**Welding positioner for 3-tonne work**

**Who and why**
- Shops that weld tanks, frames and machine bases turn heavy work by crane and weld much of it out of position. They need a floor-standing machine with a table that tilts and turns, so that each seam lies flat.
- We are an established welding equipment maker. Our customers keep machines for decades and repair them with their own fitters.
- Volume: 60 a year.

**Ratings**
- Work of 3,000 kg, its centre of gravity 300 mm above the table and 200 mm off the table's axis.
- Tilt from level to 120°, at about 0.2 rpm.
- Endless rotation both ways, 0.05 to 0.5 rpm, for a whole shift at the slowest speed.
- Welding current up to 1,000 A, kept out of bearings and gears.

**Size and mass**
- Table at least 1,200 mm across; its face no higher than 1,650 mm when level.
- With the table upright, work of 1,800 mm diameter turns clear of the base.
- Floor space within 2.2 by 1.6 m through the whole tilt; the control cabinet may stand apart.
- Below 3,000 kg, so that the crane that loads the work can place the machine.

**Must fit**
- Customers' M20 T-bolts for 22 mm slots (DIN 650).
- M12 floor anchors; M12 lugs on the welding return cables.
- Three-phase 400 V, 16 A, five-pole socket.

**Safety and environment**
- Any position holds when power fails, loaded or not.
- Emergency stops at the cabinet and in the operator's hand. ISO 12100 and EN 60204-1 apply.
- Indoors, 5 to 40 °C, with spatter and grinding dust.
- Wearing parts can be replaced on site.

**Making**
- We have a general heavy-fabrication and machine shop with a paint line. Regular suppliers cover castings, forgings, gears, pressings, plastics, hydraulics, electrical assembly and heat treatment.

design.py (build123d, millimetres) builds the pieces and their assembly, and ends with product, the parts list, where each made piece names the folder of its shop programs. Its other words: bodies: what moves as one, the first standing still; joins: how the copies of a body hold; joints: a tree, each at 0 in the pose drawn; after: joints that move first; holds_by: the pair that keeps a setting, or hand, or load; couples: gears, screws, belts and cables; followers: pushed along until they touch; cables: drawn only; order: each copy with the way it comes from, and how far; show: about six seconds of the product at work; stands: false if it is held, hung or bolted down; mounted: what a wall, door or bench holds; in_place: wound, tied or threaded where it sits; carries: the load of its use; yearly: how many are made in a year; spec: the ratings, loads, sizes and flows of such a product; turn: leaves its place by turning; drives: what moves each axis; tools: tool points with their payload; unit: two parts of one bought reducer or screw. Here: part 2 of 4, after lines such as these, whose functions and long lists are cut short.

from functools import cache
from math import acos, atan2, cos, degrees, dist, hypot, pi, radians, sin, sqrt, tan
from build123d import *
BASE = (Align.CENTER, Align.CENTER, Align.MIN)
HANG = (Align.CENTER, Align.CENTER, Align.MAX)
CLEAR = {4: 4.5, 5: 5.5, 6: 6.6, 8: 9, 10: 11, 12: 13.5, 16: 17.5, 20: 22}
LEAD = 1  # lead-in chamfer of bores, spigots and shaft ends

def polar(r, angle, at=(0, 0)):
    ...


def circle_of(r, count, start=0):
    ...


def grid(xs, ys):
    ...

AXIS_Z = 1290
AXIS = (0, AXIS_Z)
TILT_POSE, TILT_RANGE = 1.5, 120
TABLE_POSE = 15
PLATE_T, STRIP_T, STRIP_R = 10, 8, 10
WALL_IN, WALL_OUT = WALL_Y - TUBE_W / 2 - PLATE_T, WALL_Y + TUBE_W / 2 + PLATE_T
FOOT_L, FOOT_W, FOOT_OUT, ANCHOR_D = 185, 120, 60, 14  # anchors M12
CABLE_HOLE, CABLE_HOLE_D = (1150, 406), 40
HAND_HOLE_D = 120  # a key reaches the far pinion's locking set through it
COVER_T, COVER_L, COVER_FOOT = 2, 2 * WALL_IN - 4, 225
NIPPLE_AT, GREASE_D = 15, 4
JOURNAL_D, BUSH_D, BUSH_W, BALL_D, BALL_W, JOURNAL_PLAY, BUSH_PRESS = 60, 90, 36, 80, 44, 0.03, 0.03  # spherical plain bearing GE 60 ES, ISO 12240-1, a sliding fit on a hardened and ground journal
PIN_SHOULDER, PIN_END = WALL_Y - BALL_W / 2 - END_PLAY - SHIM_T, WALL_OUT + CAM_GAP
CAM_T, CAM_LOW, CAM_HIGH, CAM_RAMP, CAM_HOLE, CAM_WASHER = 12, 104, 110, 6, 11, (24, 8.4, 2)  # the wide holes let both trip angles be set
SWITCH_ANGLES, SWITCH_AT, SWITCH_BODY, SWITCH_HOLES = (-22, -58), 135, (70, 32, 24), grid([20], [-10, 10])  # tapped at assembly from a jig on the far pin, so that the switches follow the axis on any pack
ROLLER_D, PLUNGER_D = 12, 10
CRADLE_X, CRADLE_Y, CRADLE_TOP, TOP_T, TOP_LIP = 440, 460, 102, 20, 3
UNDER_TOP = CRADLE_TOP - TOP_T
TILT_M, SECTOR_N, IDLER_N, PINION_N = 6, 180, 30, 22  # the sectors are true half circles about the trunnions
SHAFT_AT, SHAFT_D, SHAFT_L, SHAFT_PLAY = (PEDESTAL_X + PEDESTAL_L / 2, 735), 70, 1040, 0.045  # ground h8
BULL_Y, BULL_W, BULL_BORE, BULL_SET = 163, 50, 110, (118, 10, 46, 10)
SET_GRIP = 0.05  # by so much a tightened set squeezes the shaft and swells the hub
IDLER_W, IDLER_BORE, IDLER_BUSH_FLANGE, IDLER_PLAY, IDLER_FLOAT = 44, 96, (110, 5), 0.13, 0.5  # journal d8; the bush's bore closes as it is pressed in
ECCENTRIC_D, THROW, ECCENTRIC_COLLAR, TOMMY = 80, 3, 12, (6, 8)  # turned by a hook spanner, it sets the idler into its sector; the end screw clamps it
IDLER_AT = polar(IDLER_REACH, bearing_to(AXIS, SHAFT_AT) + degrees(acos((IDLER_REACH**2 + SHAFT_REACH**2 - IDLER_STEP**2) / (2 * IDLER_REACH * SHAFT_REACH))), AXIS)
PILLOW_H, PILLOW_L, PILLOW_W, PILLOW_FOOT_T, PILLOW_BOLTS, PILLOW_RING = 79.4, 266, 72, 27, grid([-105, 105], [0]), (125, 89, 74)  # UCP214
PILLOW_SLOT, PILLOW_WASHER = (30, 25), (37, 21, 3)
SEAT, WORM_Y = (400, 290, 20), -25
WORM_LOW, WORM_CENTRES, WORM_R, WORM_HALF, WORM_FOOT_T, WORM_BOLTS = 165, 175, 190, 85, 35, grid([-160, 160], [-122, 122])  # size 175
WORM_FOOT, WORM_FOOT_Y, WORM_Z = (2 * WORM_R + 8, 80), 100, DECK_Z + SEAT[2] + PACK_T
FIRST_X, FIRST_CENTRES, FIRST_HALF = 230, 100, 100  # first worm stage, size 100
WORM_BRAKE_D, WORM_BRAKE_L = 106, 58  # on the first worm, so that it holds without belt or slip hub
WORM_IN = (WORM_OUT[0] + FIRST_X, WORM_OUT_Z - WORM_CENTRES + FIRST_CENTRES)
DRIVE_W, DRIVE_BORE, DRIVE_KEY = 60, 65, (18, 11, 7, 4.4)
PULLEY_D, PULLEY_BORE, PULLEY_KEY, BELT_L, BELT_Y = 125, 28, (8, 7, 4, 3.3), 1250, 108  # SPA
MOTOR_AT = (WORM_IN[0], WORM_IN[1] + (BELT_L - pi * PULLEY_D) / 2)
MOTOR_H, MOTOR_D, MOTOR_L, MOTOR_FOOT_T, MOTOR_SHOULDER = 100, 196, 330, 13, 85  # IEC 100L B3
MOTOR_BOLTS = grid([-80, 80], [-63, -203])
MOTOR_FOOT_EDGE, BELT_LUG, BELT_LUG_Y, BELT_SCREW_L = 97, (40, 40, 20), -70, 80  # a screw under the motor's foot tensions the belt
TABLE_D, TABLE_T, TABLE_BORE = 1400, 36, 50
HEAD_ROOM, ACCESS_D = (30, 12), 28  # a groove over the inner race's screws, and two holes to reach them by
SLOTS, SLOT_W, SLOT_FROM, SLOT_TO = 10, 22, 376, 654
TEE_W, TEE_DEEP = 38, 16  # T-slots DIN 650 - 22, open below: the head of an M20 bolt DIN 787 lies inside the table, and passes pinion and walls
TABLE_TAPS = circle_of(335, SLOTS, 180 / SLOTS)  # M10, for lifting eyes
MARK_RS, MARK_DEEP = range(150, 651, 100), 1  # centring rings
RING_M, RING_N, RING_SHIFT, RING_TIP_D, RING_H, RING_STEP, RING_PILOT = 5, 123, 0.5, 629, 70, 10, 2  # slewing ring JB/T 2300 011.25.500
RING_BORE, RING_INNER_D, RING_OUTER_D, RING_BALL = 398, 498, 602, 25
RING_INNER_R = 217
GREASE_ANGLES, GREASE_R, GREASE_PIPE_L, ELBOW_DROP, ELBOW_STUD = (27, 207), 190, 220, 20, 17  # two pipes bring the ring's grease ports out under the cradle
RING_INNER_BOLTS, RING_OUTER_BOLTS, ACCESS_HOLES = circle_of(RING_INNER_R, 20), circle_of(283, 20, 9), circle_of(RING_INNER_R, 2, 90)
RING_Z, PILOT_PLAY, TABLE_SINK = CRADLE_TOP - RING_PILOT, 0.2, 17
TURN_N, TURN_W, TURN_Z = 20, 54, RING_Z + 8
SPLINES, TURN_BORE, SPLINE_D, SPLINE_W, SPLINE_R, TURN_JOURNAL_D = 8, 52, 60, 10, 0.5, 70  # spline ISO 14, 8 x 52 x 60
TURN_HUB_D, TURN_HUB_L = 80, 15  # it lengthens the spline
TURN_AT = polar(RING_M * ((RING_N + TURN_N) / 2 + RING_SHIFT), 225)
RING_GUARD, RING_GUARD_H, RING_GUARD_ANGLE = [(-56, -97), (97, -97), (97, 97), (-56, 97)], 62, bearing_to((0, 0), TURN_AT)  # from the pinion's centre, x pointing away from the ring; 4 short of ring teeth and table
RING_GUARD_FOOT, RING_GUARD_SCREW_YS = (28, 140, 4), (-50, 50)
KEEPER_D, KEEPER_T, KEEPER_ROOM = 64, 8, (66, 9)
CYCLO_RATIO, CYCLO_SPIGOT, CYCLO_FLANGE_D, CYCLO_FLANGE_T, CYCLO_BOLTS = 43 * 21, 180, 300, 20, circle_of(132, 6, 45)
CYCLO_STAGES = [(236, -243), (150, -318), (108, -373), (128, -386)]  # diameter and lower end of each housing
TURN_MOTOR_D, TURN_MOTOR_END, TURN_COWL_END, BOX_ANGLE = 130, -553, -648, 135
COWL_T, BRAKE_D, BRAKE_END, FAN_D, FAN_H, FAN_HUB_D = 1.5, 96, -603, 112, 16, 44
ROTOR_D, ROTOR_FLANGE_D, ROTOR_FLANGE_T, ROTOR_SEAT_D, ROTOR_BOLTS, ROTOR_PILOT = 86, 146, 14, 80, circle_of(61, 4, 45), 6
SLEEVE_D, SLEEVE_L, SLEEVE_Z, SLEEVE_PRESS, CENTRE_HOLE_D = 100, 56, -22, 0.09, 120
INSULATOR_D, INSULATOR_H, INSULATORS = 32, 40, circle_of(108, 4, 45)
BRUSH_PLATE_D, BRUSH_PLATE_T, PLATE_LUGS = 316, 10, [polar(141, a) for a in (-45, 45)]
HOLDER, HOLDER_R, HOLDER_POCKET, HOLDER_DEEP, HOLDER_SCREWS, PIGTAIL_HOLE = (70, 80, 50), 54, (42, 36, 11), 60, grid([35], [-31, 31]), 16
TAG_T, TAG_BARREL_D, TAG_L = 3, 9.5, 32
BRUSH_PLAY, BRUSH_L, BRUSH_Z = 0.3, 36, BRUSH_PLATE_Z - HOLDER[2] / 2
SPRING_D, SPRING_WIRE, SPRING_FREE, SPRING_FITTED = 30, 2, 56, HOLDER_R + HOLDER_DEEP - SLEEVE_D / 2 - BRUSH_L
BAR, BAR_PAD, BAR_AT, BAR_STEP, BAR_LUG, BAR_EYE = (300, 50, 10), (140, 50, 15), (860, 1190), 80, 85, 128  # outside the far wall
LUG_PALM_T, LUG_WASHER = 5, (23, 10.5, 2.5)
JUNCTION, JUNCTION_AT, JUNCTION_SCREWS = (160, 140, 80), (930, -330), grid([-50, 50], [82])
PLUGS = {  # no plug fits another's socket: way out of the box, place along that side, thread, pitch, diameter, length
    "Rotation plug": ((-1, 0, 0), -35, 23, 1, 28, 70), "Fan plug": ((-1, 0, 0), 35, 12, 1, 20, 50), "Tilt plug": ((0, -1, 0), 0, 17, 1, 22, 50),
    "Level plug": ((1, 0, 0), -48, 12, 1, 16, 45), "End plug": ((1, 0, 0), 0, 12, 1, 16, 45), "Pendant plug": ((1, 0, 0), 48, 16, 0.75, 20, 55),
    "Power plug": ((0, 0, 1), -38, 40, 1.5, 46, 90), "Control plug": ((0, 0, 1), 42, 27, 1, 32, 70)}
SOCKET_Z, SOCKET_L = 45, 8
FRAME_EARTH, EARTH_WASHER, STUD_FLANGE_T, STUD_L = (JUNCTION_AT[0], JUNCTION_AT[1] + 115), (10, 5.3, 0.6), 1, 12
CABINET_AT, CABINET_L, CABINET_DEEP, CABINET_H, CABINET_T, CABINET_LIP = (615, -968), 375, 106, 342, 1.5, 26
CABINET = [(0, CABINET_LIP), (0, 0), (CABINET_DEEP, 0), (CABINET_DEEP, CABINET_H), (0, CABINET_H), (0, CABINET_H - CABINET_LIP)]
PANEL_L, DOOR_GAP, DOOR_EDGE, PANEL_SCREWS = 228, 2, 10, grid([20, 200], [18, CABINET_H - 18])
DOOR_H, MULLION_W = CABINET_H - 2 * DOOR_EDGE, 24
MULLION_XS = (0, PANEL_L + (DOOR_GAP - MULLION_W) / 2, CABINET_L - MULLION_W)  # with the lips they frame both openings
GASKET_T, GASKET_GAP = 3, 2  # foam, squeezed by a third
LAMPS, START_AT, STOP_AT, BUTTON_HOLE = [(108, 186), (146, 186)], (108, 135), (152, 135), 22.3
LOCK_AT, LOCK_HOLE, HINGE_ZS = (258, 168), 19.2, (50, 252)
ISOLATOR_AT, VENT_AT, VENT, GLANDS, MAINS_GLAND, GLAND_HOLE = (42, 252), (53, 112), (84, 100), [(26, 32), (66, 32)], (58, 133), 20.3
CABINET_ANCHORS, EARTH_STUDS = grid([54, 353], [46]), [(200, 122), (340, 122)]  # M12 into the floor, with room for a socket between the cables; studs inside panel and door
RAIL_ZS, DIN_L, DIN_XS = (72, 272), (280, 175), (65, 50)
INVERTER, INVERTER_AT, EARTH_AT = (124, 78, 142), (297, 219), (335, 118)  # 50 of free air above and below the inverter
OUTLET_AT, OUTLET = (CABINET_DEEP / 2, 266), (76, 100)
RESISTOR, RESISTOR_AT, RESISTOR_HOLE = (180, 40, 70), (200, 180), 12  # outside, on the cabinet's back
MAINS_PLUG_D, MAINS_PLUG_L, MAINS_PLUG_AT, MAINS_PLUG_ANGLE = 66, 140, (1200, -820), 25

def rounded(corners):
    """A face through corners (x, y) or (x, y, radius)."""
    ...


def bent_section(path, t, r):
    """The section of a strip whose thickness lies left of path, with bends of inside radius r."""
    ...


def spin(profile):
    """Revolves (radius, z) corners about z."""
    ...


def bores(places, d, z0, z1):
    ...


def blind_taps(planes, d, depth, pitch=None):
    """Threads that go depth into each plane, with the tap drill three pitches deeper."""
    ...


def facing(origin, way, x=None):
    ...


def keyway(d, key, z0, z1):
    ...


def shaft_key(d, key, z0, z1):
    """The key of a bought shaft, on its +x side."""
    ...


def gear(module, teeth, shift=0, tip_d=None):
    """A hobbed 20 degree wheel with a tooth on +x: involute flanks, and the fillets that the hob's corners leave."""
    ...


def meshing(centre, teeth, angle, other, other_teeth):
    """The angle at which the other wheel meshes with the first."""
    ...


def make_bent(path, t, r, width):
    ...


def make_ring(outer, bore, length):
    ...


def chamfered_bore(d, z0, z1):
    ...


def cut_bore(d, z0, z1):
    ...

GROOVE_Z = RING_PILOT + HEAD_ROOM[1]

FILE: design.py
def make_table():
    with BuildPart() as table:
        spin([(TABLE_BORE / 2, RING_PILOT), ((RING_OUTER_D + PILOT_PLAY) / 2, RING_PILOT), ((RING_OUTER_D + PILOT_PLAY) / 2, 0), (TABLE_D / 2, 0),
              (TABLE_D / 2, TABLE_T - LEAD), (TABLE_D / 2 - LEAD, TABLE_T), (TABLE_BORE / 2, TABLE_T)])
        for r in MARK_RS:
            revolve(Plane.XZ * rounded([(r - MARK_DEEP, TABLE_T), (r, TABLE_T - MARK_DEEP), (r + MARK_DEEP, TABLE_T)]), Axis.Z, mode=Mode.SUBTRACT)
        with BuildSketch(), PolarLocations((SLOT_FROM + SLOT_TO) / 2, SLOTS):
            SlotCenterToCenter(SLOT_TO - SLOT_FROM, SLOT_W)
        extrude(amount=TABLE_T, mode=Mode.SUBTRACT)
        with BuildSketch(), PolarLocations((SLOT_FROM + SLOT_TO) / 2, SLOTS):
            SlotCenterToCenter(SLOT_TO - SLOT_FROM, TEE_W)
        extrude(amount=TEE_DEEP, mode=Mode.SUBTRACT)
        revolve(Plane.XZ * rounded([(RING_INNER_R + way * HEAD_ROOM[0] / 2, z) for way, z in ((-1, 0), (1, 0), (1, GROOVE_Z), (-1, GROOVE_Z))]), Axis.Z, mode=Mode.SUBTRACT)
        bores(ACCESS_HOLES, ACCESS_D, 0, TABLE_T)
        bores(TABLE_TAPS, 10, 0, TABLE_T)
        bores(RING_OUTER_BOLTS, CLEAR[16], 0, TABLE_T)
        bores(RING_OUTER_BOLTS, 26, TABLE_T - TABLE_SINK, TABLE_T)
        blind_taps([facing((x, y, RING_PILOT), (0, 0, -1)) for x, y in ROTOR_BOLTS], 10, 20)
    return table.part


def make_rotation_pinion():
    with BuildPart() as pinion:
        extrude(gear(RING_M, TURN_N), TURN_W)
        bores([(0, 0)], KEEPER_ROOM[0], TURN_W - KEEPER_ROOM[1], TURN_W)
        Cylinder(TURN_HUB_D / 2, TURN_HUB_L, align=HANG)
        cut_bore(TURN_BORE, -TURN_HUB_L, TURN_W - KEEPER_ROOM[1])
        with BuildSketch(Plane.XY.offset(-TURN_HUB_L)), PolarLocations(SPLINE_D / 4, SPLINES):
            RectangleRounded(SPLINE_D / 2, SPLINE_W, SPLINE_R)
        extrude(amount=TURN_HUB_L + TURN_W, mode=Mode.SUBTRACT)
    return pinion.part


def make_ring_guard():
    return make_bent(RING_GUARD, COVER_T, COVER_T, RING_GUARD_H)


def make_ring_guard_foot():
    with BuildPart() as foot:
        Box(*RING_GUARD_FOOT, align=BASE)
        bores([(0, y) for y in RING_GUARD_SCREW_YS], CLEAR[6], 0, RING_GUARD_FOOT[2])
    return foot.part


KEEPER_SINK = 22.4  # for ISO 10642 M10


def make_pinion_keeper():
    with BuildPart() as keeper:
        spin([(CLEAR[10] / 2, 0), (KEEPER_D / 2, 0), (KEEPER_D / 2, KEEPER_T), (KEEPER_SINK / 2, KEEPER_T), (CLEAR[10] / 2, KEEPER_T - (KEEPER_SINK - CLEAR[10]) / 2)])
    return keeper.part


# ---- Welding return
ROTOR_L = RING_Z + RING_H - SLEEVE_Z
ROTOR_SEAT_R, ROTOR_PILOT_R = (ROTOR_SEAT_D + SLEEVE_PRESS) / 2, (TABLE_BORE - 0.1) / 2
ROTOR_END = 0.5  # short of the sleeve's end, so that the washer clamps it
ROTOR = [(ROTOR_SEAT_R - LEAD, ROTOR_END), (ROTOR_SEAT_R, ROTOR_END + LEAD), (ROTOR_SEAT_R, SLEEVE_L), (ROTOR_D / 2, SLEEVE_L), (ROTOR_D / 2, ROTOR_L - ROTOR_FLANGE_T),
         (ROTOR_FLANGE_D / 2, ROTOR_L - ROTOR_FLANGE_T), (ROTOR_FLANGE_D / 2, ROTOR_L), (ROTOR_PILOT_R, ROTOR_L), (ROTOR_PILOT_R, ROTOR_L + ROTOR_PILOT - LEAD),
         (ROTOR_PILOT_R - LEAD, ROTOR_L + ROTOR_PILOT)]


def make_return_spindle():
    with BuildPart() as spindle:
        spin([(0, ROTOR_END), *ROTOR, (0, ROTOR_L + ROTOR_PILOT)])
        blind_taps([facing((0, 0, ROTOR_END), (0, 0, -1))], 16, 32)
        bores(ROTOR_BOLTS, CLEAR[10], ROTOR_L - ROTOR_FLANGE_T, ROTOR_L)
    return spindle.part


def make_return_sleeve():
    with BuildPart() as sleeve:
        spin([(SLEEVE_D / 2, SLEEVE_L), (SLEEVE_D / 2, 0), *chamfered_bore(ROTOR_SEAT_D, 0, SLEEVE_L)])
    return sleeve.part


BRUSH_ANGLES = (0, 90, 180, 270)
BRUSH_PLATE_TAPS = [polar(y, a + 90, polar(HOLDER_R + x, a)) for a in BRUSH_ANGLES for x, y in HOLDER_SCREWS]


def make_brush_plate():
    with BuildPart() as plate:
        add(make_ring(BRUSH_PLATE_D, CENTRE_HOLE_D, BRUSH_PLATE_T))
        bores(INSULATORS, CLEAR[10], 0, BRUSH_PLATE_T)
        bores(BRUSH_PLATE_TAPS, 8, 0, BRUSH_PLATE_T)
        bores(PLATE_LUGS, 10, 0, BRUSH_PLATE_T)
    return plate.part


def make_brush_holder():
    with BuildPart() as holder:
        Box(*HOLDER, align=(Align.MIN, Align.CENTER, Align.CENTER))
        with BuildSketch(Plane.YZ):
            RectangleRounded(*HOLDER_POCKET)
        extrude(amount=HOLDER_DEEP, mode=Mode.SUBTRACT)
        with Locations(facing((0, 0, 0), (1, 0, 0))):
            Cylinder(PIGTAIL_HOLE / 2, HOLDER[0], align=BASE, mode=Mode.SUBTRACT)
        bores(HOLDER_SCREWS, CLEAR[8], -HOLDER[2] / 2, HOLDER[2] / 2)
    return holder.part


def make_brush_spring():
    return make_ring(SPRING_D, SPRING_D - 2 * SPRING_WIRE, SPRING_FITTED)


BAR_HOLES, BAR_TAPS, BAR_EYES = (grid([-x, x], [0]) for x in (BAR_STEP / 2, BAR_LUG, BAR_EYE))


def make_return_bar():
    """The welding set's return leads bolt to its outer holes, M12."""
    with BuildPart() as bar:
        Box(*BAR, align=BASE)
        bores(BAR_HOLES, CLEAR[10], 0, BAR[2])
        bores(BAR_TAPS, 10, 0, BAR[2])
        bores(BAR_EYES, CLEAR[12], 0, BAR[2])
    return bar.part


def make_bar_pad():
    with BuildPart() as pad:
        Box(*BAR_PAD, align=BASE)
        bores(BAR_HOLES, 10, 0, BAR_PAD[2])
    return pad.part


# ---- Cabinet
def make_cabinet_shell():
    with BuildPart() as shell:
        extrude(bent_section(CABINET, CABINET_T, CABINET_T), CABINET_L)
        with Locations(*[facing((0, z, x), (-1, 0, 0)) for x, z in PANEL_SCREWS]):
            Cylinder(3.2 / 2, CABINET_T, align=HANG, mode=Mode.SUBTRACT)
        with Locations(*[facing((CABINET_DEEP, z, x), (1, 0, 0)) for x, z in BACK_SCREWS]):
            Cylinder(CLEAR[4] / 2, CABINET_T, align=HANG, mode=Mode.SUBTRACT)
        with Locations(*[facing((y, 0, x), (0, -1, 0)) for x, y in CABINET_ANCHORS]):
            Cylinder(ANCHOR_D / 2, CABINET_T, align=HANG, mode=Mode.SUBTRACT)
        for at, d in ((EARTH_AT, CLEAR[5]), (RESISTOR_AT, RESISTOR_HOLE)):
            with Locations(facing((CABINET_DEEP, *at[::-1]), (1, 0, 0))):
                Cylinder(d / 2, CABINET_T, align=HANG, mode=Mode.SUBTRACT)
    return shell.part


BACK_SCREWS = [(left + x, z) for left, z, length in zip(DIN_XS, RAIL_ZS, DIN_L) for x in (4.5, length - 4.5)]
BACK_SCREWS += [(x, z + way * (size[2] / 2 + 7)) for (x, z), size in ((INVERTER_AT, INVERTER), (RESISTOR_AT, RESISTOR)) for way in (-1, 1)]
BACK_TABS = [(0, 1)] * 4 + [(0, 3)] * 2 + [(3, 0)] * 2  # what lies under each screw's head, and under its nut


def make_cabinet_end():
    with BuildPart() as end:
        with BuildSketch():
            RectangleRounded(CABINET_DEEP, CABINET_H, 2 * CABINET_T, align=Align.MIN)
        extrude(amount=CABINET_T)
    return end.part


def make_switch_end():
    with BuildPart() as end:
        add(make_cabinet_end())
        bores([ISOLATOR_AT], BUTTON_HOLE, 0, CABINET_T)
        bores(GLANDS, GLAND_HOLE, 0, CABINET_T)
        with Locations(VENT_AT):
            Box(*VENT, CABINET_T, align=BASE, mode=Mode.SUBTRACT)
    return end.part


def make_mains_end():
    with BuildPart() as end:
        add(make_cabinet_end())
        bores([MAINS_GLAND], GLAND_HOLE, 0, CABINET_T)
        with Locations(OUTLET_AT):
            Box(*OUTLET, CABINET_T, align=BASE, mode=Mode.SUBTRACT)
    return end.part


def make_mullion():
    with BuildPart() as mullion:
        Box(MULLION_W, CABINET_H - 2 * CABINET_LIP, CABINET_T, align=Align.MIN)
    return mullion.part


def make_gasket(left, right, opening, screws=()):
    """A frame 1 inside the edges of its sheet and 1 outside those of the opening between two mullions."""
    start, end = MULLION_XS[opening] + MULLION_W - 1, MULLION_XS[opening + 1] + 1
    with BuildPart() as gasket:
        with BuildSketch():
            with Locations(((left + right) / 2, CABINET_H / 2)):
                RectangleRounded(right - left - 2, DOOR_H - 2, 2)
            with Locations(((start + end) / 2, CABINET_H / 2)):
                RectangleRounded(end - start, CABINET_H - 2 * CABINET_LIP + 2, 2, mode=Mode.SUBTRACT)
        extrude(amount=-GASKET_T)
        for at in screws:
            bores([at], CLEAR[4], -GASKET_T, 0)
    return gasket.part


def make_panel_gasket():
    return make_gasket(0, PANEL_L, 0, PANEL_SCREWS)


def make_door_gasket():
    return make_gasket(PANEL_L + DOOR_GAP, CABINET_L, 1)


def make_control_panel():
    with BuildPart() as panel:
        with Locations((0, DOOR_EDGE)):
            Box(PANEL_L, DOOR_H, CABINET_T, align=Align.MIN)
        bores([*LAMPS, START_AT, STOP_AT], BUTTON_HOLE, 0, CABINET_T)
        bores(PANEL_SCREWS, CLEAR[4], 0, CABINET_T)
    return panel.part


def make_cabinet_door():
    with BuildPart() as door:
        with Locations((PANEL_L + DOOR_GAP, DOOR_EDGE)):
            Box(CABINET_L - PANEL_L - DOOR_GAP, DOOR_H, CABINET_T, align=Align.MIN)
        bores([LOCK_AT], LOCK_HOLE, 0, CABINET_T)
    return door.part


# ---- Bought units
SCREW_HEAD = {5: (8.5, 4), 6: (10, 5), 8: (13, 6), 10: (16, 8), 12: (18, 10), 16: (24, 14), 20: (30, 17)}  # ISO 4762: diameter, key


def make_cap_screw(d, length):
    with BuildPart() as screw:
        Cylinder(SCREW_HEAD[d][0] / 2, d, align=BASE)
        Cylinder(d / 2, length, align=HANG)
        with BuildSketch(Plane.XY.offset(d)):
            RegularPolygon(SCREW_HEAD[d][1] / 2, 6, major_radius=False)
        extrude(amount=-0.55 * d, mode=Mode.SUBTRACT)
    return screw.part


def make_hex_screw(d, length, flats, high):
    with BuildPart() as screw:
        with BuildSketch():
            RegularPolygon(flats / 2, 6, major_radius=False)
        extrude(amount=high)
        Cylinder(d / 2, length, align=HANG)
    return screw.part


def make_button_screw(d, length, head, high):
    with BuildPart() as screw:
        spin([(0, -length), (d / 2, -length), (d / 2, 0), (head / 2, 0), (head / 2, 0.3 * high), (0.25 * head, high), (0, high)])
        with BuildSketch(Plane.XY.offset(high)):
            RegularPolygon(0.32 * d, 6, major_radius=False)
        extrude(amount=-0.6 * high, mode=Mode.SUBTRACT)
    return screw.part


def make_keeper_screw():
    with BuildPart() as screw:
        spin([(0, -25), (5, -25), (5, 5 - KEEPER_SINK / 2), (KEEPER_SINK / 2, 0), (0, 0)])
        with BuildSketch():
            RegularPolygon(3, 6, major_radius=False)
        extrude(amount=-3.6, mode=Mode.SUBTRACT)
    return screw.part


def make_set_screw(d, length):
    with BuildPart() as screw:
        Cylinder(d / 2, length, align=HANG)
        with BuildSketch():
            RegularPolygon(d / 4, 6, major_radius=False)
        extrude(amount=-d / 3, mode=Mode.SUBTRACT)
    return screw.part


def make_nut(d, flats, high):
    with BuildPart() as nut:
        with BuildSketch():
            RegularPolygon(flats / 2, 6, major_radius=False)
            Circle(d / 2, mode=Mode.SUBTRACT)
        extrude(amount=high)
    return nut.part


def make_dowel(d, length):
    with BuildPart() as dowel:
        Cylinder(d / 2, length, align=BASE)
        chamfer(dowel.edges().filter_by(GeomType.CIRCLE), d / 10)
    return dowel.part


def make_locking_set(bore, width, flange_d, flange_t, screw_r, screw_d):
    """Two slit cones that eight screws draw into each other, as tightened between shaft and hub."""
    with BuildPart() as cones:
        Cylinder((bore + SET_GRIP) / 2, width, align=BASE)
        with Locations((0, 0, width)):
            Cylinder(flange_d / 2, flange_t, align=BASE)
        with Locations(*[(x, y, width + flange_t) for x, y in circle_of(screw_r, 8)]):
            Cylinder(SCREW_HEAD[screw_d][0] / 2, screw_d, align=BASE)
        with BuildSketch(Plane.XY.offset(width + flange_t + screw_d)), PolarLocations(screw_r, 8):
            RegularPolygon(SCREW_HEAD[screw_d][1] / 2, 6, major_radius=False)
        extrude(amount=-0.55 * screw_d, mode=Mode.SUBTRACT)
        bores([(0, 0)], SHAFT_D - SHAFT_PLAY - SET_GRIP, 0, width + flange_t)
    return cones.part


def make_trunnion_bush():
    """The outer ring of the spherical plain bearing."""
    with BuildPart() as ring:
        Cylinder((BUSH_D + BUSH_PRESS) / 2, BUSH_W)
        chamfer(ring.edges().filter_by(GeomType.CIRCLE), LEAD)
        Sphere(BALL_D / 2 + 0.04, mode=Mode.SUBTRACT)
    return ring.part


def make_trunnion_ball():
    with BuildPart() as ball:
        Sphere(BALL_D / 2)
        Cylinder(BALL_D, BALL_W, mode=Mode.INTERSECT)
        cut_bore(JOURNAL_D, -BALL_W / 2, BALL_W / 2)
    return ball.part


def make_grease_elbow():
    """Its stud points to +x, into the slewing ring; the pipe screws in from below."""
    with BuildPart() as elbow:
        with Locations((0, 0, -ELBOW_DROP)):
            Cylinder(7, ELBOW_DROP + 7, align=BASE)
        with Locations(facing((0, 0, 0), (1, 0, 0))):
            Cylinder(10 / 2, ELBOW_STUD, align=BASE)
            Cylinder(GREASE_D / 2, ELBOW_STUD, align=BASE, mode=Mode.SUBTRACT)
        bores([(0, 0)], 10, -ELBOW_DROP, 9 - ELBOW_DROP)
        bores([(0, 0)], GREASE_D + 1, -ELBOW_DROP, 3)
    return elbow.part


def make_grease_pipe():
    with BuildPart() as pipe:
        Cylinder(10 / 2, GREASE_PIPE_L, align=BASE)
        with BuildSketch():
            RegularPolygon(13 / 2, 6, major_radius=False)
        extrude(amount=14)
        bores([(0, 0)], GREASE_D, 0, GREASE_PIPE_L)
        bores([(0, 0)], 8, 0, 9)
    return pipe.part


def make_grease_nipple():
    with BuildPart() as nipple:
        spin([(0.8, -5.5), (4, -5.5), (4, 0), (3.2, 3), (2.4, 6), (3.25, 8), (2, 10.5), (0.8, 10.5)])
        with BuildSketch():
            RegularPolygon(4.5, 6, major_radius=False)
            Circle(0.8, mode=Mode.SUBTRACT)
        extrude(amount=3)
    return nipple.part


def make_idler_bush():
    flange_d, flange_t = IDLER_BUSH_FLANGE
    with BuildPart() as bush:
        spin([(ECCENTRIC_D / 2, -flange_t), (flange_d / 2, -flange_t), (flange_d / 2, 0), (IDLER_BORE / 2 + 0.03, 0), (IDLER_BORE / 2 + 0.03, IDLER_W - LEAD),
              (IDLER_BORE / 2 - LEAD, IDLER_W), (ECCENTRIC_D / 2, IDLER_W)])
    return bush.part


def make_pillow_housing():
    """The shaft lies along y; the foot stands on z = 0."""
    outer, inner, _ = PILLOW_RING
    with BuildPart() as housing:
        with BuildSketch():
            RectangleRounded(PILLOW_L, PILLOW_W, 16)
        extrude(amount=PILLOW_FOOT_T)
        with BuildSketch(Plane.XZ):
            with Locations((0, PILLOW_H)):
                Circle(outer / 2 + 14)
            add(rounded([(-84, 0), (84, 0), (74, PILLOW_H), (-74, PILLOW_H)]))
        extrude(amount=24, both=True)
        with Locations(facing((0, 0, PILLOW_H), (0, 1, 0))):
            Cylinder(inner / 2 + 0.05, 2 * PILLOW_W, mode=Mode.SUBTRACT)
            Cylinder(inner / 2 + 10, 22.2, mode=Mode.SUBTRACT)  # ball track
        with BuildSketch(), Locations(*PILLOW_BOLTS):
            SlotOverall(*PILLOW_SLOT)
        extrude(amount=PILLOW_FOOT_T, mode=Mode.SUBTRACT)
    return housing.part


def make_pillow_insert():
    _, inner, wide = PILLOW_RING
    with BuildPart() as insert:
        Cylinder(inner / 2, wide)
        Cylinder(inner / 2 + 9.95, 22)  # balls and cage
        bores([(0, 0)], SHAFT_D, -wide, wide)
        with Locations(facing((0, 0, wide / 2 - 7), (1, 0, 0))):
            Cylinder(10 / 2, inner, align=BASE, mode=Mode.SUBTRACT)
    return insert.part


WORM_WHEEL_R, WORM_SCREW_R, FIRST_WHEEL_R, FIRST_SCREW_R, WORM_CAP_D, WORM_CAP_L = 143.6, 31, 76.6, 23, 140, 52  # second worm: module 4.8 on 62, a lead angle of 4.4 degrees
WORM_FINS = range(90, 340, 31)
DRIVE_SHOULDER = BULL_Y - DRIVE_W / 2 - WORM_Y


def make_worm_case():
    """It stands on z = 0 under its output shaft, which points to +y."""
    out_z, first_z = WORM_LOW + WORM_CENTRES, WORM_LOW + FIRST_CENTRES
    output, worm, first = facing((0, 0, out_z), (0, 1, 0)), facing((0, 0, WORM_LOW), (1, 0, 0)), facing((FIRST_X, 0, first_z), (0, 1, 0))
    with BuildPart() as case:
        with Locations((0, 0, 14)):
            Box(2 * WORM_R, 2 * WORM_HALF, out_z - 14, align=BASE)
        with Locations(output):
            Cylinder(WORM_R, 2 * WORM_HALF)
            Cylinder(122, 2 * WORM_HALF + 44)  # side covers
            Cylinder(70, 2 * WORM_HALF + 80)
        with Locations(*grid([0], [-WORM_FOOT_Y, WORM_FOOT_Y])):
            Box(*WORM_FOOT, WORM_FOOT_T, align=BASE)  # feet
        Box(WORM_FOOT[0], 2 * WORM_FOOT_Y, 22, align=BASE)  # sill between them
        with Locations(*[(way * WORM_R, 0, 22) for way in (-1, 1)]):
            Box(24, 2 * WORM_FOOT_Y - WORM_FOOT[1], 13, align=BASE, mode=Mode.SUBTRACT)  # recess over the sill
        with Locations(*[(0, 0, z) for z in WORM_FINS]):
            Box(2 * WORM_R, 2 * WORM_HALF + 40, 7)
        with Locations(worm * Pos(0, 0, -WORM_R)):
            Cylinder(WORM_CAP_D / 2, WORM_CAP_L, align=HANG)  # cap of the worm's bearing
        fillet(case.edges().filter_by(GeomType.CIRCLE).sort_by(Axis.X)[0], 8)
        with Locations(worm * Pos(0, 0, -WORM_R - WORM_CAP_L)):
            Cylinder(WORM_CAP_D / 2 - 16, 4, align=BASE, mode=Mode.SUBTRACT)
            Cylinder(14, 4, align=BASE)  # boss in the cap's middle
        with Locations(worm * Pos(0, 0, FIRST_X)):
            Cylinder(FIRST_WHEEL_R + 16, 2 * (FIRST_X - WORM_R))  # first stage
        with Locations(first):
            Cylinder(42, 2 * FIRST_HALF)
        with Locations((0, 0, out_z + WORM_R - 4)):
            Cylinder(14, 22, align=BASE)  # breather
        with Locations(output):  # oil room and bearing seats
            Cylinder(WORM_WHEEL_R + 20, 2 * WORM_HALF - 30, mode=Mode.SUBTRACT)
            Cylinder(40.05, 400, align=BASE, mode=Mode.SUBTRACT)
            Cylinder(40.05, 2 * WORM_HALF + 50, mode=Mode.SUBTRACT)
        with Locations((0, 0, 32)):
            Box(2 * WORM_R - 36, 2 * WORM_HALF - 30, out_z - 32, align=BASE, mode=Mode.SUBTRACT)
        with Locations(worm * Pos(0, 0, -WORM_R - 30)):
            Cylinder(WORM_SCREW_R + 0.05, WORM_R + FIRST_X + 65, align=BASE, mode=Mode.SUBTRACT)
        with Locations(worm * Pos(0, 0, FIRST_X)):
            Cylinder(FIRST_WHEEL_R + 5, 54, mode=Mode.SUBTRACT)
        with Locations(first):
            Cylinder(FIRST_SCREW_R + 4, 100.2, mode=Mode.SUBTRACT)
            Cylinder(17.55, 2 * FIRST_HALF, mode=Mode.SUBTRACT)
        bores(WORM_BOLTS, 18, 0, WORM_FOOT_T)
    return case.part


def make_worm_output():
    """Bronze wheel on the output shaft, which points to -z."""
    end = -DRIVE_SHOULDER - DRIVE_W + 2
    with BuildPart() as shaft:
        spin([(0, 105), (40, 105), (40, WORM_HALF - 15.1), (55, WORM_HALF - 15.1), (55, 30), (WORM_WHEEL_R, 30), (WORM_WHEEL_R, -30), (55, -30), (55, 15.1 - WORM_HALF),
              (40, 15.1 - WORM_HALF), (40, -DRIVE_SHOULDER), (DRIVE_BORE / 2, -DRIVE_SHOULDER), (DRIVE_BORE / 2, end + LEAD), (DRIVE_BORE / 2 - LEAD, end), (0, end)])
        shaft_key(DRIVE_BORE, DRIVE_KEY, end + 3, -DRIVE_SHOULDER - 3)
        bores([(0, 0)], 16, end, end + 36)
    return shaft.part


def make_worm_screw():
    """The second worm, with the wheel of the first stage."""
    with BuildPart() as worm:
        with Locations((0, 0, -WORM_R - 29.9)):
            Cylinder(WORM_SCREW_R, WORM_R + FIRST_X + 64.8, align=BASE)
        with Locations((0, 0, FIRST_X)):
            Cylinder(FIRST_WHEEL_R, 36)
    return worm.part


PULLEY_W, PULLEY_L, PULLEY_HUB_D = 20, 46, 56
INPUT_SHOULDER = BELT_Y - PULLEY_W / 2 - WORM_Y


def make_worm_input():
    end = -INPUT_SHOULDER - PULLEY_L
    with BuildPart() as worm:
        spin([(0, FIRST_HALF + 30), (17.5, FIRST_HALF + 30), (17.5, 50), (FIRST_SCREW_R, 50), (FIRST_SCREW_R, -50), (17.5, -50), (17.5, -INPUT_SHOULDER), (PULLEY_BORE / 2, -INPUT_SHOULDER), (PULLEY_BORE / 2, end), (0, end)])
        shaft_key(PULLEY_BORE, PULLEY_KEY, end + 2, -INPUT_SHOULDER - 2)
    return worm.part


def make_worm_brake():
    with BuildPart() as brake:
        spin([(17.55, 0), (38, 0), (38, 8), (WORM_BRAKE_D / 2, 8), (WORM_BRAKE_D / 2, WORM_BRAKE_L, 4), (0, WORM_BRAKE_L), (0, 32), (17.55, 32)])
        with Locations(facing((0, WORM_BRAKE_D / 2 - 2, 42), (0, 1, 0))):
            Cylinder(8, 16, align=BASE)  # gland
    return brake.part


def belt_section(deep):
    """Half width and radius at the top of an SPA groove, and deep under it."""
    top = PULLEY_D / 2 + 2.8
    return (6.35, top), (6.35 - deep * tan(radians(19)), top - deep)


PULLEY_SCREW_Z = (PULLEY_L + PULLEY_W) / 2


def make_pulley():
    (wide, top), (narrow, low) = belt_section(14)
    mid = PULLEY_W / 2
    with BuildPart() as pulley:
        spin([(PULLEY_BORE / 2, 0), (top, 0), (top, mid - wide), (low, mid - narrow), (low, mid + narrow), (top, mid + wide), (top, PULLEY_W),
              (PULLEY_HUB_D / 2, PULLEY_W), (PULLEY_HUB_D / 2, PULLEY_L), (PULLEY_BORE / 2, PULLEY_L)])
        keyway(PULLEY_BORE, PULLEY_KEY, 0, PULLEY_L)
        with Locations(facing((0, 0, PULLEY_SCREW_Z), (1, 0, 0))):
            Cylinder(6 / 2, PULLEY_D, align=BASE, mode=Mode.SUBTRACT)
    return pulley.part


def make_slip_pulley():
    """Its rim is held between friction linings by disc springs and a ring nut."""
    with BuildPart() as pulley:
        add(make_pulley())
        spin([(PULLEY_HUB_D / 2, PULLEY_W), (45, PULLEY_W), (45, PULLEY_W + 3), (36, PULLEY_W + 4), (36, PULLEY_W + 8), (PULLEY_HUB_D / 2, PULLEY_W + 8)])
    return pulley.part


def make_belt():
    (wide, top), (narrow, low) = belt_section(10)
    span = MOTOR_AT[1] - WORM_IN[1]
    with BuildPart() as belt:
        for y, way in ((span, 1), (0, -1)):
            section = Plane.XZ.offset(-y) * rounded([(way * top, -wide), (way * top, wide), (way * low, narrow), (way * low, -narrow)])
            revolve(section, Axis((0, y, 0), (0, 0, 1)), 180)
            extrude(section, span, dir=(0, -way, 0))
    return belt.part


def make_tilt_motor():
    """Shaft along +z with its shoulder at z = 0, feet toward -y."""
    r = MOTOR_D / 2
    with BuildPart() as motor:
        spin([(17.55, -1), (40, -1), (40, -12), (r - 4, -12), (r - 4, -36), (r - 14, -36), (r - 14, -235), (r, -235), (r, -MOTOR_L, 10), (0, -MOTOR_L), (0, -MOTOR_L + 20),
              (17.55, -MOTOR_L + 20), (17.55, -200.1), (50.5, -200.1), (50.5, -59.9), (17.55, -59.9)])
        with BuildSketch(Plane.XY.offset(-36)), PolarLocations(r - 10, 28):
            Rectangle(16, 3.5)
        extrude(amount=-199)
        for way in (-1, 1):
            with Locations((way * (MOTOR_FOOT_EDGE - 23), -MOTOR_H, -133)):
                Box(46, MOTOR_FOOT_T, 176, align=(Align.CENTER, Align.MIN, Align.CENTER))
            with Locations((way * 58, -MOTOR_H, -133)):
                Box(14, 48, 176, align=(Align.CENTER, Align.MIN, Align.CENTER))
        with Locations((0, 115, -100)):
            Box(105, 70, 105)  # terminal box with the brake's rectifier
        with Locations(facing((0, 122, -152), (0, 0, -1))):
            Cylinder(13, 22, align=BASE)  # gland
        with Locations(*[facing((x, -MOTOR_H, z), (0, 1, 0)) for x, z in MOTOR_BOLTS]):
            Cylinder(6, MOTOR_FOOT_T, align=BASE, mode=Mode.SUBTRACT)
    return motor.part


def make_tilt_rotor():
    seat = BELT_Y - PULLEY_W / 2 - MOTOR_SHOULDER
    with BuildPart() as rotor:
        spin([(0, 60), (PULLEY_BORE / 2, 60), (PULLEY_BORE / 2, 0), (17.5, 0), (17.5, -60), (50, -60), (50, -200), (17.5, -200), (17.5, 22 - MOTOR_L), (0, 22 - MOTOR_L)])
        shaft_key(PULLEY_BORE, PULLEY_KEY, seat - 6, 57)
    return rotor.part


RACE_R = RING_INNER_D / 2 + 0.5
GREASE_PORTS = [facing((*polar(RING_BORE / 2 - 1, angle), RING_H / 2), (*polar(1, angle), 0)) for angle in GREASE_ANGLES]

def make_ring_inner():
    with BuildPart() as ring:
        add(make_ring(RING_INNER_D, RING_BORE, RING_H - RING_STEP))
        with Locations((0, 0, RING_H / 2)):
            Torus(RACE_R, RING_BALL / 2 + 0.05, mode=Mode.SUBTRACT)
        bores(RING_INNER_BOLTS, 18, 0, RING_H)
        with Locations(*GREASE_PORTS):
            Cylinder(10 / 2, 12, align=BASE, mode=Mode.SUBTRACT)
            Cylinder(GREASE_D / 2, RACE_R - RING_BORE / 2, align=BASE, mode=Mode.SUBTRACT)
    return ring.part


def make_ring_outer():
    with BuildPart() as ring:
        extrude(Pos(0, 0, RING_STEP) * gear(RING_M, RING_N, RING_SHIFT, RING_TIP_D), RING_H - 2 * RING_STEP)
        with Locations((0, 0, RING_STEP)):
            Cylinder(RING_OUTER_D / 2, RING_H - RING_STEP, align=BASE)
        bores([(0, 0)], RING_INNER_D + 2, 0, RING_H)
        with Locations((0, 0, RING_H / 2)):
            Torus(RACE_R, RING_BALL / 2)  # the row of balls
        bores(RING_OUTER_BOLTS, 16, RING_H - 32, RING_H)
    return ring.part


def make_cyclo_case():
    """Measured from the tilt axis' height; the long neck with its two taper roller bearings, two cycloidal stages and the motor's lantern."""
    (big, big_end), (mid, mid_end), (neck, neck_end), (flange, flange_end) = CYCLO_STAGES
    under, bore = UNDER_TOP - CYCLO_FLANGE_T, TURN_JOURNAL_D / 2 + 0.05
    with BuildPart() as case:
        spin([(bore, UNDER_TOP + 8), (CYCLO_SPIGOT / 2 - 1.1, UNDER_TOP + 8), (CYCLO_SPIGOT / 2 - 0.1, UNDER_TOP + 7), (CYCLO_SPIGOT / 2 - 0.1, UNDER_TOP), (CYCLO_FLANGE_D / 2, UNDER_TOP),
              (CYCLO_FLANGE_D / 2, under), (80, under), (80, -50), (big / 2 - 10, -95), (big / 2 - 10, big_end + 40), (big / 2, big_end + 40), (big / 2, big_end + 28), (big / 2 - 3, big_end + 28),
              (big / 2 - 3, big_end + 12), (big / 2, big_end + 12), (big / 2, big_end), (mid / 2 - 8, big_end), (mid / 2 - 8, mid_end + 38), (mid / 2, mid_end + 38), (mid / 2, mid_end + 26),
              (mid / 2 - 3, mid_end + 26), (mid / 2 - 3, mid_end + 10), (mid / 2, mid_end + 10), (mid / 2, mid_end), (neck / 2 - 6, mid_end), (neck / 2 - 6, neck_end), (flange / 2, neck_end),
              (flange / 2, flange_end), (10.05, flange_end), (10.05, big_end + 13), (90.05, big_end + 13), (90.05, -149.9), (bore, -149.9)])
        for r, top, low, count, d in ((big / 2 - 11, -100, big_end, 8, 20), (mid / 2 - 8, big_end, mid_end, 6, 15), (neck / 2 - 4, mid_end, neck_end, 4, 13)):
            with Locations(*[(x, y, top) for x, y in circle_of(r, count, 20)]):
                Cylinder(d / 2, top - low, align=HANG)  # bolt bosses
            if low > neck_end:
                with BuildSketch(Plane.XY.offset(low)), Locations(*circle_of(r, count, 20)):
                    RegularPolygon(d / 2 - 1, 6)
                extrude(amount=-8)
        eye = polar(big / 2 - 16, BOX_ANGLE + 20)
        with Locations(facing((*eye, big_end - 24), (1, 1, 0))):
            Torus(15, 4)  # lifting eye
        with Locations((*eye, big_end)):
            Cylinder(8, 9, align=HANG)
        bores(CYCLO_BOLTS, CLEAR[12], under, UNDER_TOP)
    return case.part


TURN_SHAFT_END = TURN_Z + TURN_W - KEEPER_ROOM[1] - 1


def make_cyclo_output():
    low, shoulder = CYCLO_STAGES[0][1] + 13.1, TURN_Z - TURN_HUB_L
    with BuildPart() as shaft:
        spin([(0, TURN_SHAFT_END), (TURN_BORE / 2 - LEAD, TURN_SHAFT_END), (TURN_BORE / 2, TURN_SHAFT_END - LEAD), (TURN_BORE / 2, shoulder),
              (TURN_JOURNAL_D / 2, shoulder), (TURN_JOURNAL_D / 2, -150), (90, -150), (90, low), (0, low)])
        with BuildSketch(Plane.XY.offset(shoulder)), PolarLocations(SPLINE_D / 4, SPLINES):
            Rectangle(SPLINE_D / 2 - 1, SPLINE_W - 0.04)
        extrude(amount=TURN_SHAFT_END - shoulder - 2)
        bores([(0, 0)], 10, TURN_SHAFT_END - 22, TURN_SHAFT_END)
    return shaft.part


COWL_SCREWS = [Rot(0, 0, BOX_ANGLE + 45 + 90 * k) * facing((TURN_MOTOR_D / 2, 0, TURN_MOTOR_END - 9), (1, 0, 0), (0, 1, 0)) for k in range(4)]


def motor_box(z, size, reach):
    """A terminal box with its lid."""
    with Locations(Location((0, 0, z), BOX_ANGLE) * Pos(reach, 0, 0)):
        Box(reach - TURN_MOTOR_D / 2 + 12, size - 4, size - 4, align=(Align.MAX, Align.CENTER, Align.CENTER))
        Box(6, size, size, align=(Align.MAX, Align.CENTER, Align.CENTER))


def make_turn_motor():
    r, top = TURN_MOTOR_D / 2, CYCLO_STAGES[-1][1]
    with BuildPart() as motor:
        spin([(10.05, top), (r - 14, top), (r - 14, top - 8), (r - 7, top - 22), (r - 7, TURN_MOTOR_END), (BRAKE_D / 2, TURN_MOTOR_END), (BRAKE_D / 2, BRAKE_END, 4),
              (0, BRAKE_END), (0, -600), (10.05, -600), (10.05, -530.1), (32.4, -530.1), (32.4, -419.9), (10.05, -419.9)])
        with BuildSketch(Plane.XY.offset(top - 22)), PolarLocations(r - 5, 32):
            Rectangle(10, 3)
        extrude(amount=TURN_MOTOR_END - top + 22)
        motor_box(-462, 62, 96)
        with Locations(Rot(0, 0, BOX_ANGLE + 90) * facing((r, 0, (top - 22 + TURN_MOTOR_END) / 2), (1, 0, 0), (0, 1, 0))):
            Box(16, top - 22 - TURN_MOTOR_END, 10, align=HANG)  # flat band between the fins
        with BuildSketch(Plane.YZ.rotated((0, 0, BOX_ANGLE + 90)).offset(r)), Locations((0, -482)):
            RegularPolygon(5, 6)
        extrude(amount=4)  # screw in the hole for a lifting eye
        with Locations(*[place * Pos(0, 0, -COWL_T - 0.2) for place in COWL_SCREWS]):
            Box(9, 18, r - BRAKE_D / 2, align=HANG)  # lugs for the cowl
            Cylinder(4 / 2, 10, align=HANG, mode=Mode.SUBTRACT)
    return motor.part


def make_fan_cowl():
    r, floor = TURN_MOTOR_D / 2, TURN_COWL_END + COWL_T
    with BuildPart() as cowl:
        spin([(0, TURN_MOTOR_END), (r, TURN_MOTOR_END), (r, TURN_COWL_END, 8), (0, TURN_COWL_END)])
        motor_box(-602, 36, 86)
        revolve(Plane.XZ * rounded([(0, TURN_MOTOR_END), (r - COWL_T, TURN_MOTOR_END), (r - COWL_T, floor, 8 - COWL_T), (0, floor)]), Axis.Z, mode=Mode.SUBTRACT)
        with BuildSketch(Plane.XY.offset(floor)), PolarLocations(40, 18):
            SlotOverall(30, 6)  # grille
        extrude(amount=-COWL_T, mode=Mode.SUBTRACT)
        with Locations(*COWL_SCREWS):
            Cylinder(CLEAR[4] / 2, 2 * COWL_T, align=HANG, mode=Mode.SUBTRACT)
    return cowl.part


def make_cooling_fan():
    with BuildPart() as fan:
        Cylinder(FAN_HUB_D / 2, FAN_H + 10, align=BASE)
        with Locations(*[Rot(0, 0, 360 * k / 7) * Location(((FAN_D + FAN_HUB_D) / 4 - 3, 0, 10 + FAN_H / 2), (45, 0, 0)) for k in range(7)]):
            Box((FAN_D - FAN_HUB_D) / 2 + 4, FAN_H, 2)
    return fan.part


def make_turn_rotor():
    top = CYCLO_STAGES[0][1] + 12
    with BuildPart() as rotor:
        spin([(0, top), (10, top), (10, -420), (32, -420), (32, -530), (10, -530), (10, -598), (0, -598)])
    return rotor.part


def make_limit_switch():
    """The plunger points to -x; the back lies on z = 0."""
    with BuildPart() as body:
        Box(*SWITCH_BODY, align=(Align.MIN, Align.CENTER, Align.MIN))
        with Locations(facing((SWITCH_BODY[0], 0, SWITCH_BODY[2] / 2), (1, 0, 0))):
            Cylinder(8, 14, align=BASE)
        with Locations(facing((0, 0, PLUNGER_Z), (1, 0, 0))):
            Cylinder(PLUNGER_D / 2 + 0.05, 34, align=BASE, mode=Mode.SUBTRACT)
            with Locations((0, 0, 3.9)):
                Cylinder(PLUNGER_D / 2 + 1.05, 11.1, align=BASE, mode=Mode.SUBTRACT)
        bores(SWITCH_HOLES, 5.3, 0, SWITCH_BODY[2])
    return body.part


PLUNGER_Z = PIN_END - WALL_OUT + CAM_T / 2 + 1


def make_switch_plunger():
    tip = CAM_LOW + 1.5 - SWITCH_AT
    with BuildPart() as plunger:
        with Locations(facing((tip + ROLLER_D / 2, 0, PLUNGER_Z), (1, 0, 0))):
            Cylinder(PLUNGER_D / 2, 26 - tip - ROLLER_D / 2, align=BASE)
        with Locations(facing((4, 0, PLUNGER_Z), (1, 0, 0))):
            Cylinder(PLUNGER_D / 2 + 1, 4, align=BASE)
        with Locations((tip + ROLLER_D / 2, 0, PLUNGER_Z)):
            Cylinder(ROLLER_D / 2, 6)
    return plunger.part


def make_insulator():
    """Stud M10 toward -z, thread M10 in the top."""
    with BuildPart() as insulator:
        spin([(0, -14), (5, -14), (5, 0), (INSULATOR_D / 2, 0), (INSULATOR_D / 2, 10), (12, 14), (12, INSULATOR_H - 14), (INSULATOR_D / 2, INSULATOR_H - 10),
              (INSULATOR_D / 2, INSULATOR_H), (5, INSULATOR_H), (5, INSULATOR_H - 20), (0, INSULATOR_H - 20)])
    return insulator.part


def make_brush():
    with BuildPart() as brush:
        with BuildSketch(Plane.YZ.offset(SLEEVE_D / 2 + BRUSH_L)):
            RectangleRounded(HOLDER_POCKET[0] - BRUSH_PLAY, HOLDER_POCKET[1] - BRUSH_PLAY, HOLDER_POCKET[2])
        extrude(amount=-BRUSH_L - 6)
        Cylinder(SLEEVE_D / 2, SLEEVE_L, mode=Mode.SUBTRACT)  # bedded to the sleeve
    return brush.part


LUG_BARREL_X, LUG_BARREL_L, BAR_BARREL_Z = 30, 42, 11.5


def make_cable_lug():
    with BuildPart() as lug:
        with BuildSketch(), Locations((14, 0)):
            SlotOverall(56, 28)
        extrude(amount=LUG_PALM_T)
        with Locations((LUG_BARREL_X, 0)):
            Cylinder(11, LUG_BARREL_L, align=BASE)
        bores([(0, 0)], 10.5, 0, LUG_PALM_T)
    return lug.part


def make_bar_lug():
    with BuildPart() as lug:
        with BuildSketch(), Locations((14, 0)):
            SlotOverall(56, 28)
        extrude(amount=LUG_PALM_T)
        with Locations(facing((LUG_BARREL_X, 0, BAR_BARREL_Z), (1, 0, 0))):
            Cylinder(11, LUG_BARREL_L, align=BASE)
        bores([(0, 0)], 10.5, 0, LUG_PALM_T)
    return lug.part


def make_pigtail_lug():
    with BuildPart() as lug:
        with BuildSketch(), Locations((4, 0)):
            SlotOverall(24, 16)
        extrude(amount=TAG_T)
        with Locations(facing((TAG_L, 0, TAG_BARREL_D / 2 + 0.2), (1, 0, 0))):
            Cylinder(TAG_BARREL_D / 2, 20, align=HANG)
        bores([(0, 0)], 8.4, 0, TAG_T)
    return lug.part


def make_cable_cleat(size, pitch, bore, screw_d):
    """Two cables run along y."""
    with BuildPart() as cleat:
        Box(*size, align=BASE)
        with Locations(*[facing((way * pitch / 2, 0, size[2] / 2), (0, 1, 0)) for way in (-1, 1)]):
            Cylinder(bore / 2, size[1], mode=Mode.SUBTRACT)
        bores([(0, 0)], CLEAR[screw_d], 0, size[2])
    return cleat.part


def make_earth_stud():
    with BuildPart() as stud:
        Cylinder(6.5 / 2, STUD_FLANGE_T, align=BASE)
        Cylinder(5 / 2, STUD_L, align=BASE)
    return stud.part


def socket(name):
    """The mouth of a plug's socket on the terminal box, in the box's coordinates."""
    (dx, dy, dz), along = PLUGS[name][:2]
    x, y = dx * (JUNCTION[0] / 2 + SOCKET_L) + (0 if dx else along), dy * (JUNCTION[1] / 2 + SOCKET_L) + abs(dx) * along
    return facing((x, y, JUNCTION[2] + SOCKET_L if dz else SOCKET_Z), (dx, dy, dz))


def make_terminal_box():
    with BuildPart() as box:
        with BuildSketch():
            RectangleRounded(*JUNCTION[:2], 6)
        extrude(amount=JUNCTION[2])
        with Locations(*[(x, y - 3) for x, y in JUNCTION_SCREWS]):
            Box(24, 26, 4, align=BASE)
        for name, (_, _, thread_d, _, d, _) in PLUGS.items():
            with Locations(socket(name)):
                Cylinder(d / 2, SOCKET_L, align=HANG)
                Cylinder(thread_d / 2, 10, align=HANG, mode=Mode.SUBTRACT)
        bores(JUNCTION_SCREWS, CLEAR[6], 0, 4)
    return box.part


def make_plug(name):
    thread_d, _, d, length = PLUGS[name][2:]
    with BuildPart() as plug:
        spin([(0, -8), (thread_d / 2, -8), (thread_d / 2, 0), (d / 2, 0), (d / 2, 16), (d / 2 - 2, 18), (d / 2 - 2, length - 8), (d / 3, length), (0, length)])
    return plug.part


def make_mains_plug():
    r = MAINS_PLUG_D / 2
    with BuildPart() as plug:
        spin([(0, 0), (11, 0), (16, 24), (26, 50), (28, 90), (r, 90), (r, 102), (28, 102), (28, MAINS_PLUG_L), (25, MAINS_PLUG_L), (25, 104), (0, 104)])
        with Locations((0, 0, 104)), PolarLocations(13.25, 5):
            Cylinder(2.5, 28, align=BASE)
    return plug.part


def make_grommet():
    r = CABLE_HOLE_D / 2
    with BuildPart() as grommet:
        spin([(r - 3, -2), (r + 3, -2), (r + 3, 0), (r, 0), (r, PLATE_T), (r + 3, PLATE_T), (r + 3, PLATE_T + 2), (r - 3, PLATE_T + 2)])
    return grommet.part


def make_blanking_cap():
    r = HAND_HOLE_D / 2
    with BuildPart() as cap:
        spin([(0, 3), (r + 4, 3, 2), (r + 4, 0), (r, 0), (r, -PLATE_T), (r + 0.6, -PLATE_T), (r - 1, -PLATE_T - 4), (r - 2, -PLATE_T - 4), (r - 2, 1), (0, 1)])
    return cap.part


PENDANT, PENDANT_AT = (75, 230, 55), (900, 850)


def make_pendant():
    with BuildPart() as pendant:
        with BuildSketch():
            RectangleRounded(*PENDANT[:2], 10)
        extrude(amount=PENDANT[2])
        with Locations((0, 0, PENDANT[2])):
            with Locations((0, 82)):
                Cylinder(19, 22, align=BASE)  # emergency stop
            with Locations((0, 30)):
                Cylinder(13, 16, align=BASE)  # speed dial
            with Locations(*grid([-17, 17], [-15, -50, -85])):
                Cylinder(12, 7, align=BASE)  # tilt, rotation, stop and reset
    return pendant.part


def make_panel_unit(head_d, head_h, body_d, body_l):
    """A lamp, button or gland whose threaded barrel passes through the cabinet's sheet, whose face is z = 0."""
    with BuildPart() as unit:
        spin([(0, head_h), (head_d / 2, head_h, min(3, head_h / 2)), (head_d / 2, 0), (body_d / 2, 0), (body_d / 2, -body_l), (0, -body_l)])
    return unit.part


def make_panel_nut(d, high=5):
    with BuildPart() as nut:
        with BuildSketch(Plane.XY.offset(-CABINET_T)):
            RegularPolygon(d / 2 + 3, 6, major_radius=False)
            Circle(d / 2, mode=Mode.SUBTRACT)
        extrude(amount=-high)
    return nut.part


def make_gland():
    with BuildPart() as gland:
        add(make_panel_unit(24, 24, 20, 8))
        bores([(0, 0)], 13, -8, 24)
    return gland.part


def make_stop_button():
    with BuildPart() as button:
        add(make_panel_unit(29, 10, 22, 40))
        spin([(0, 10), (10, 10), (10, 16), (16, 16), (16, 26, 5), (0, 26)])
    return button.part


def make_isolator():
    with BuildPart() as isolator:
        with BuildSketch():
            RectangleRounded(48, 48, 4)
        extrude(amount=5)
        Cylinder(11, 10, align=HANG)
    return isolator.part


def make_isolator_body():
    with BuildPart() as body:
        with Locations((0, 0, -CABINET_T)):
            Box(42, 42, 55, align=HANG)
        bores([(0, 0)], 22, -12, 0)
    return body.part


def make_isolator_knob():
    with BuildPart() as knob:
        Cylinder(19, 9, align=BASE)
        Box(10, 36, 22, align=BASE)
    return knob.part


def make_filter_fan():
    with BuildPart() as fan:
        Box(VENT[0] + 14, VENT[1] + 14, 4, align=BASE)
        Box(VENT[0] - 0.4, VENT[1] - 0.4, 34, align=HANG)
        with Locations((0, 0, -CABINET_T)):
            Box(VENT[0] + 1, 20, 6, align=HANG)  # catches
        with GridLocations(1, 7, 1, 14):
            Box(VENT[0] - 4, 3, 16, mode=Mode.SUBTRACT)  # louvres
        bores([(0, 0)], 76, -34, -7)
    return fan.part


def make_outlet_filter():
    with BuildPart() as outlet:
        Box(OUTLET[0] + 14, OUTLET[1] + 14, 4, align=BASE)
        Box(OUTLET[0] - 0.4, OUTLET[1] - 0.4, 8, align=HANG)
        with Locations((0, 0, -CABINET_T)):
            Box(OUTLET[0] + 1, 20, 6, align=HANG)  # catches
        with GridLocations(1, 7, 1, 14):
            Box(OUTLET[0] - 4, 4, 16, mode=Mode.SUBTRACT)
    return outlet.part


def make_din_rail(length):
    """Top-hat rail 35 x 7.5 along x, on z = 0."""
    with BuildPart() as rail:
        half = [(13.5, 0), (13.5, 6.5), (17.5, 6.5), (17.5, 7.5), (12.5, 7.5), (12.5, 1)]
        extrude(Plane.YZ * rounded(half + [(-y, z) for y, z in half[::-1]]), length)
        bores(grid([4.5, length - 4.5], [0]), CLEAR[4], 0, 1)
    return rail.part


def make_rail_unit(wide, high, deep):
    """Switchgear that snaps onto the top-hat rail, whose lips lie under z = 0."""
    with BuildPart() as unit:
        with Locations((0, 0, -3)):
            Box(wide, high, deep - 14, align=BASE)
            Box(wide, 45, deep, align=BASE)
        Box(wide, 35.2, 1.05, align=HANG, mode=Mode.SUBTRACT)
        Box(wide, 34, 3, align=HANG, mode=Mode.SUBTRACT)
    return unit.part


def make_inverter():
    wide, deep, high = INVERTER
    with BuildPart() as inverter:
        Box(wide, high, deep, align=BASE)
        Box(30, high + 26, 3, align=BASE)
        bores(grid([0], [-high / 2 - 7, high / 2 + 7]), CLEAR[4], 0, 3)
    return inverter.part


def make_braking_resistor():
    """In its slotted guard; the leads leave by a sealed nipple in its back."""
    wide, deep, high = RESISTOR
    with BuildPart() as resistor:
        Box(wide, high, deep, align=BASE)
        Box(30, high + 26, 3, align=BASE)
        Cylinder(RESISTOR_HOLE / 2 - 0.1, 6, align=HANG)
        with Locations((0, 0, deep)), GridLocations(10, 1, 17, 1):
            Box(4, high, 6, align=HANG, mode=Mode.SUBTRACT)
        bores(grid([0], [-high / 2 - 7, high / 2 + 7]), CLEAR[4], 0, 3)
    return resistor.part


HINGE_D, HINGE_L = 10, 40
HINGE_AT = (CABINET_L + HINGE_D / 2 + 0.5, -GASKET_GAP - CABINET_T - 2)


def make_hinge_pin():
    """The half that is welded to the cabinet's end."""
    with BuildPart() as half:
        Cylinder(HINGE_D / 2, HINGE_L / 2, align=BASE)
        Cylinder(2.95, HINGE_L - 5, align=BASE)
        with Locations((CABINET_L + CABINET_T - HINGE_AT[0], 0)):
            Box(3, 12, HINGE_L / 2, align=Align.MIN)
    return half.part


def make_hinge_socket():
    with BuildPart() as half:
        Cylinder(HINGE_D / 2, HINGE_L / 2, align=BASE)
        with Locations((0, -1)):
            Box(18, 3, HINGE_L / 2, align=(Align.MAX, Align.MIN, Align.MIN))
        bores([(0, 0)], 6, 0, HINGE_L / 2 - 4)
    return half.part


def make_lock_body():
    with BuildPart() as lock:
        add(make_panel_unit(23, 4, 19, 6))
        bores([(0, 0)], 12.1, -6, 4)
    return lock.part


def make_lock_plug():
    with BuildPart() as plug:
        spin([(0, 5), (7.5, 5), (7.5, 4.05), (6, 4.05), (6, -6.05), (0, -6.05)])
        Box(7, 7, 8.05, align=HANG)
    return plug.part


def make_lock_tongue():
    heel = -2 * CABINET_T - GASKET_GAP - 0.1
    with BuildPart() as tongue:
        with Locations((8, 0, -6.05)):
            Box(32, 16, 2, align=(Align.MAX, Align.CENTER, Align.MAX))
        half = [(3, heel), (8, heel - 2), (8, -8.05)]
        extrude(Plane.YZ.offset(-24) * rounded(half + [(-y, z) for y, z in half[::-1]]), -10)  # its ramps draw the door onto the gasket, behind the mullion
        Box(7, 7, 20, mode=Mode.SUBTRACT)
    return tongue.part


# ---- Places
def upright(y, at=(0, 0), angle=0):
    """Stands a piece in the plane of the walls, with its z toward -y."""
    return Location((at[0], y, at[1])) * Plane.XZ.location * Rot(0, 0, angle)


def across(x, y=0, z=0):
    """Stands a piece across the machine, with its z toward +x."""
    return Location((x, y, z)) * Plane.YZ.location


FLIP = Rot(180, 0, 0)
CRADLE = Location((0, 0, AXIS_Z), (0, -TILT_POSE, 0))
TABLE = CRADLE * Rot(0, 0, TABLE_POSE)
GEARMOTOR = CRADLE * Pos(*TURN_AT)
RING_GUARD_PLACE = GEARMOTOR * Pos(0, 0, CRADLE_TOP) * Rot(0, 0, RING_GUARD_ANGLE)
TURN_SHAFT = GEARMOTOR * Rot(0, 0, meshing((0, 0), RING_N, TABLE_POSE, TURN_AT, TURN_N))
IDLER_ANGLE = meshing(AXIS, SECTOR_N, TILT_POSE, IDLER_AT, IDLER_N)
SHAFT_ANGLE = meshing(IDLER_AT, IDLER_N, IDLER_ANGLE, SHAFT_AT, PINION_N)
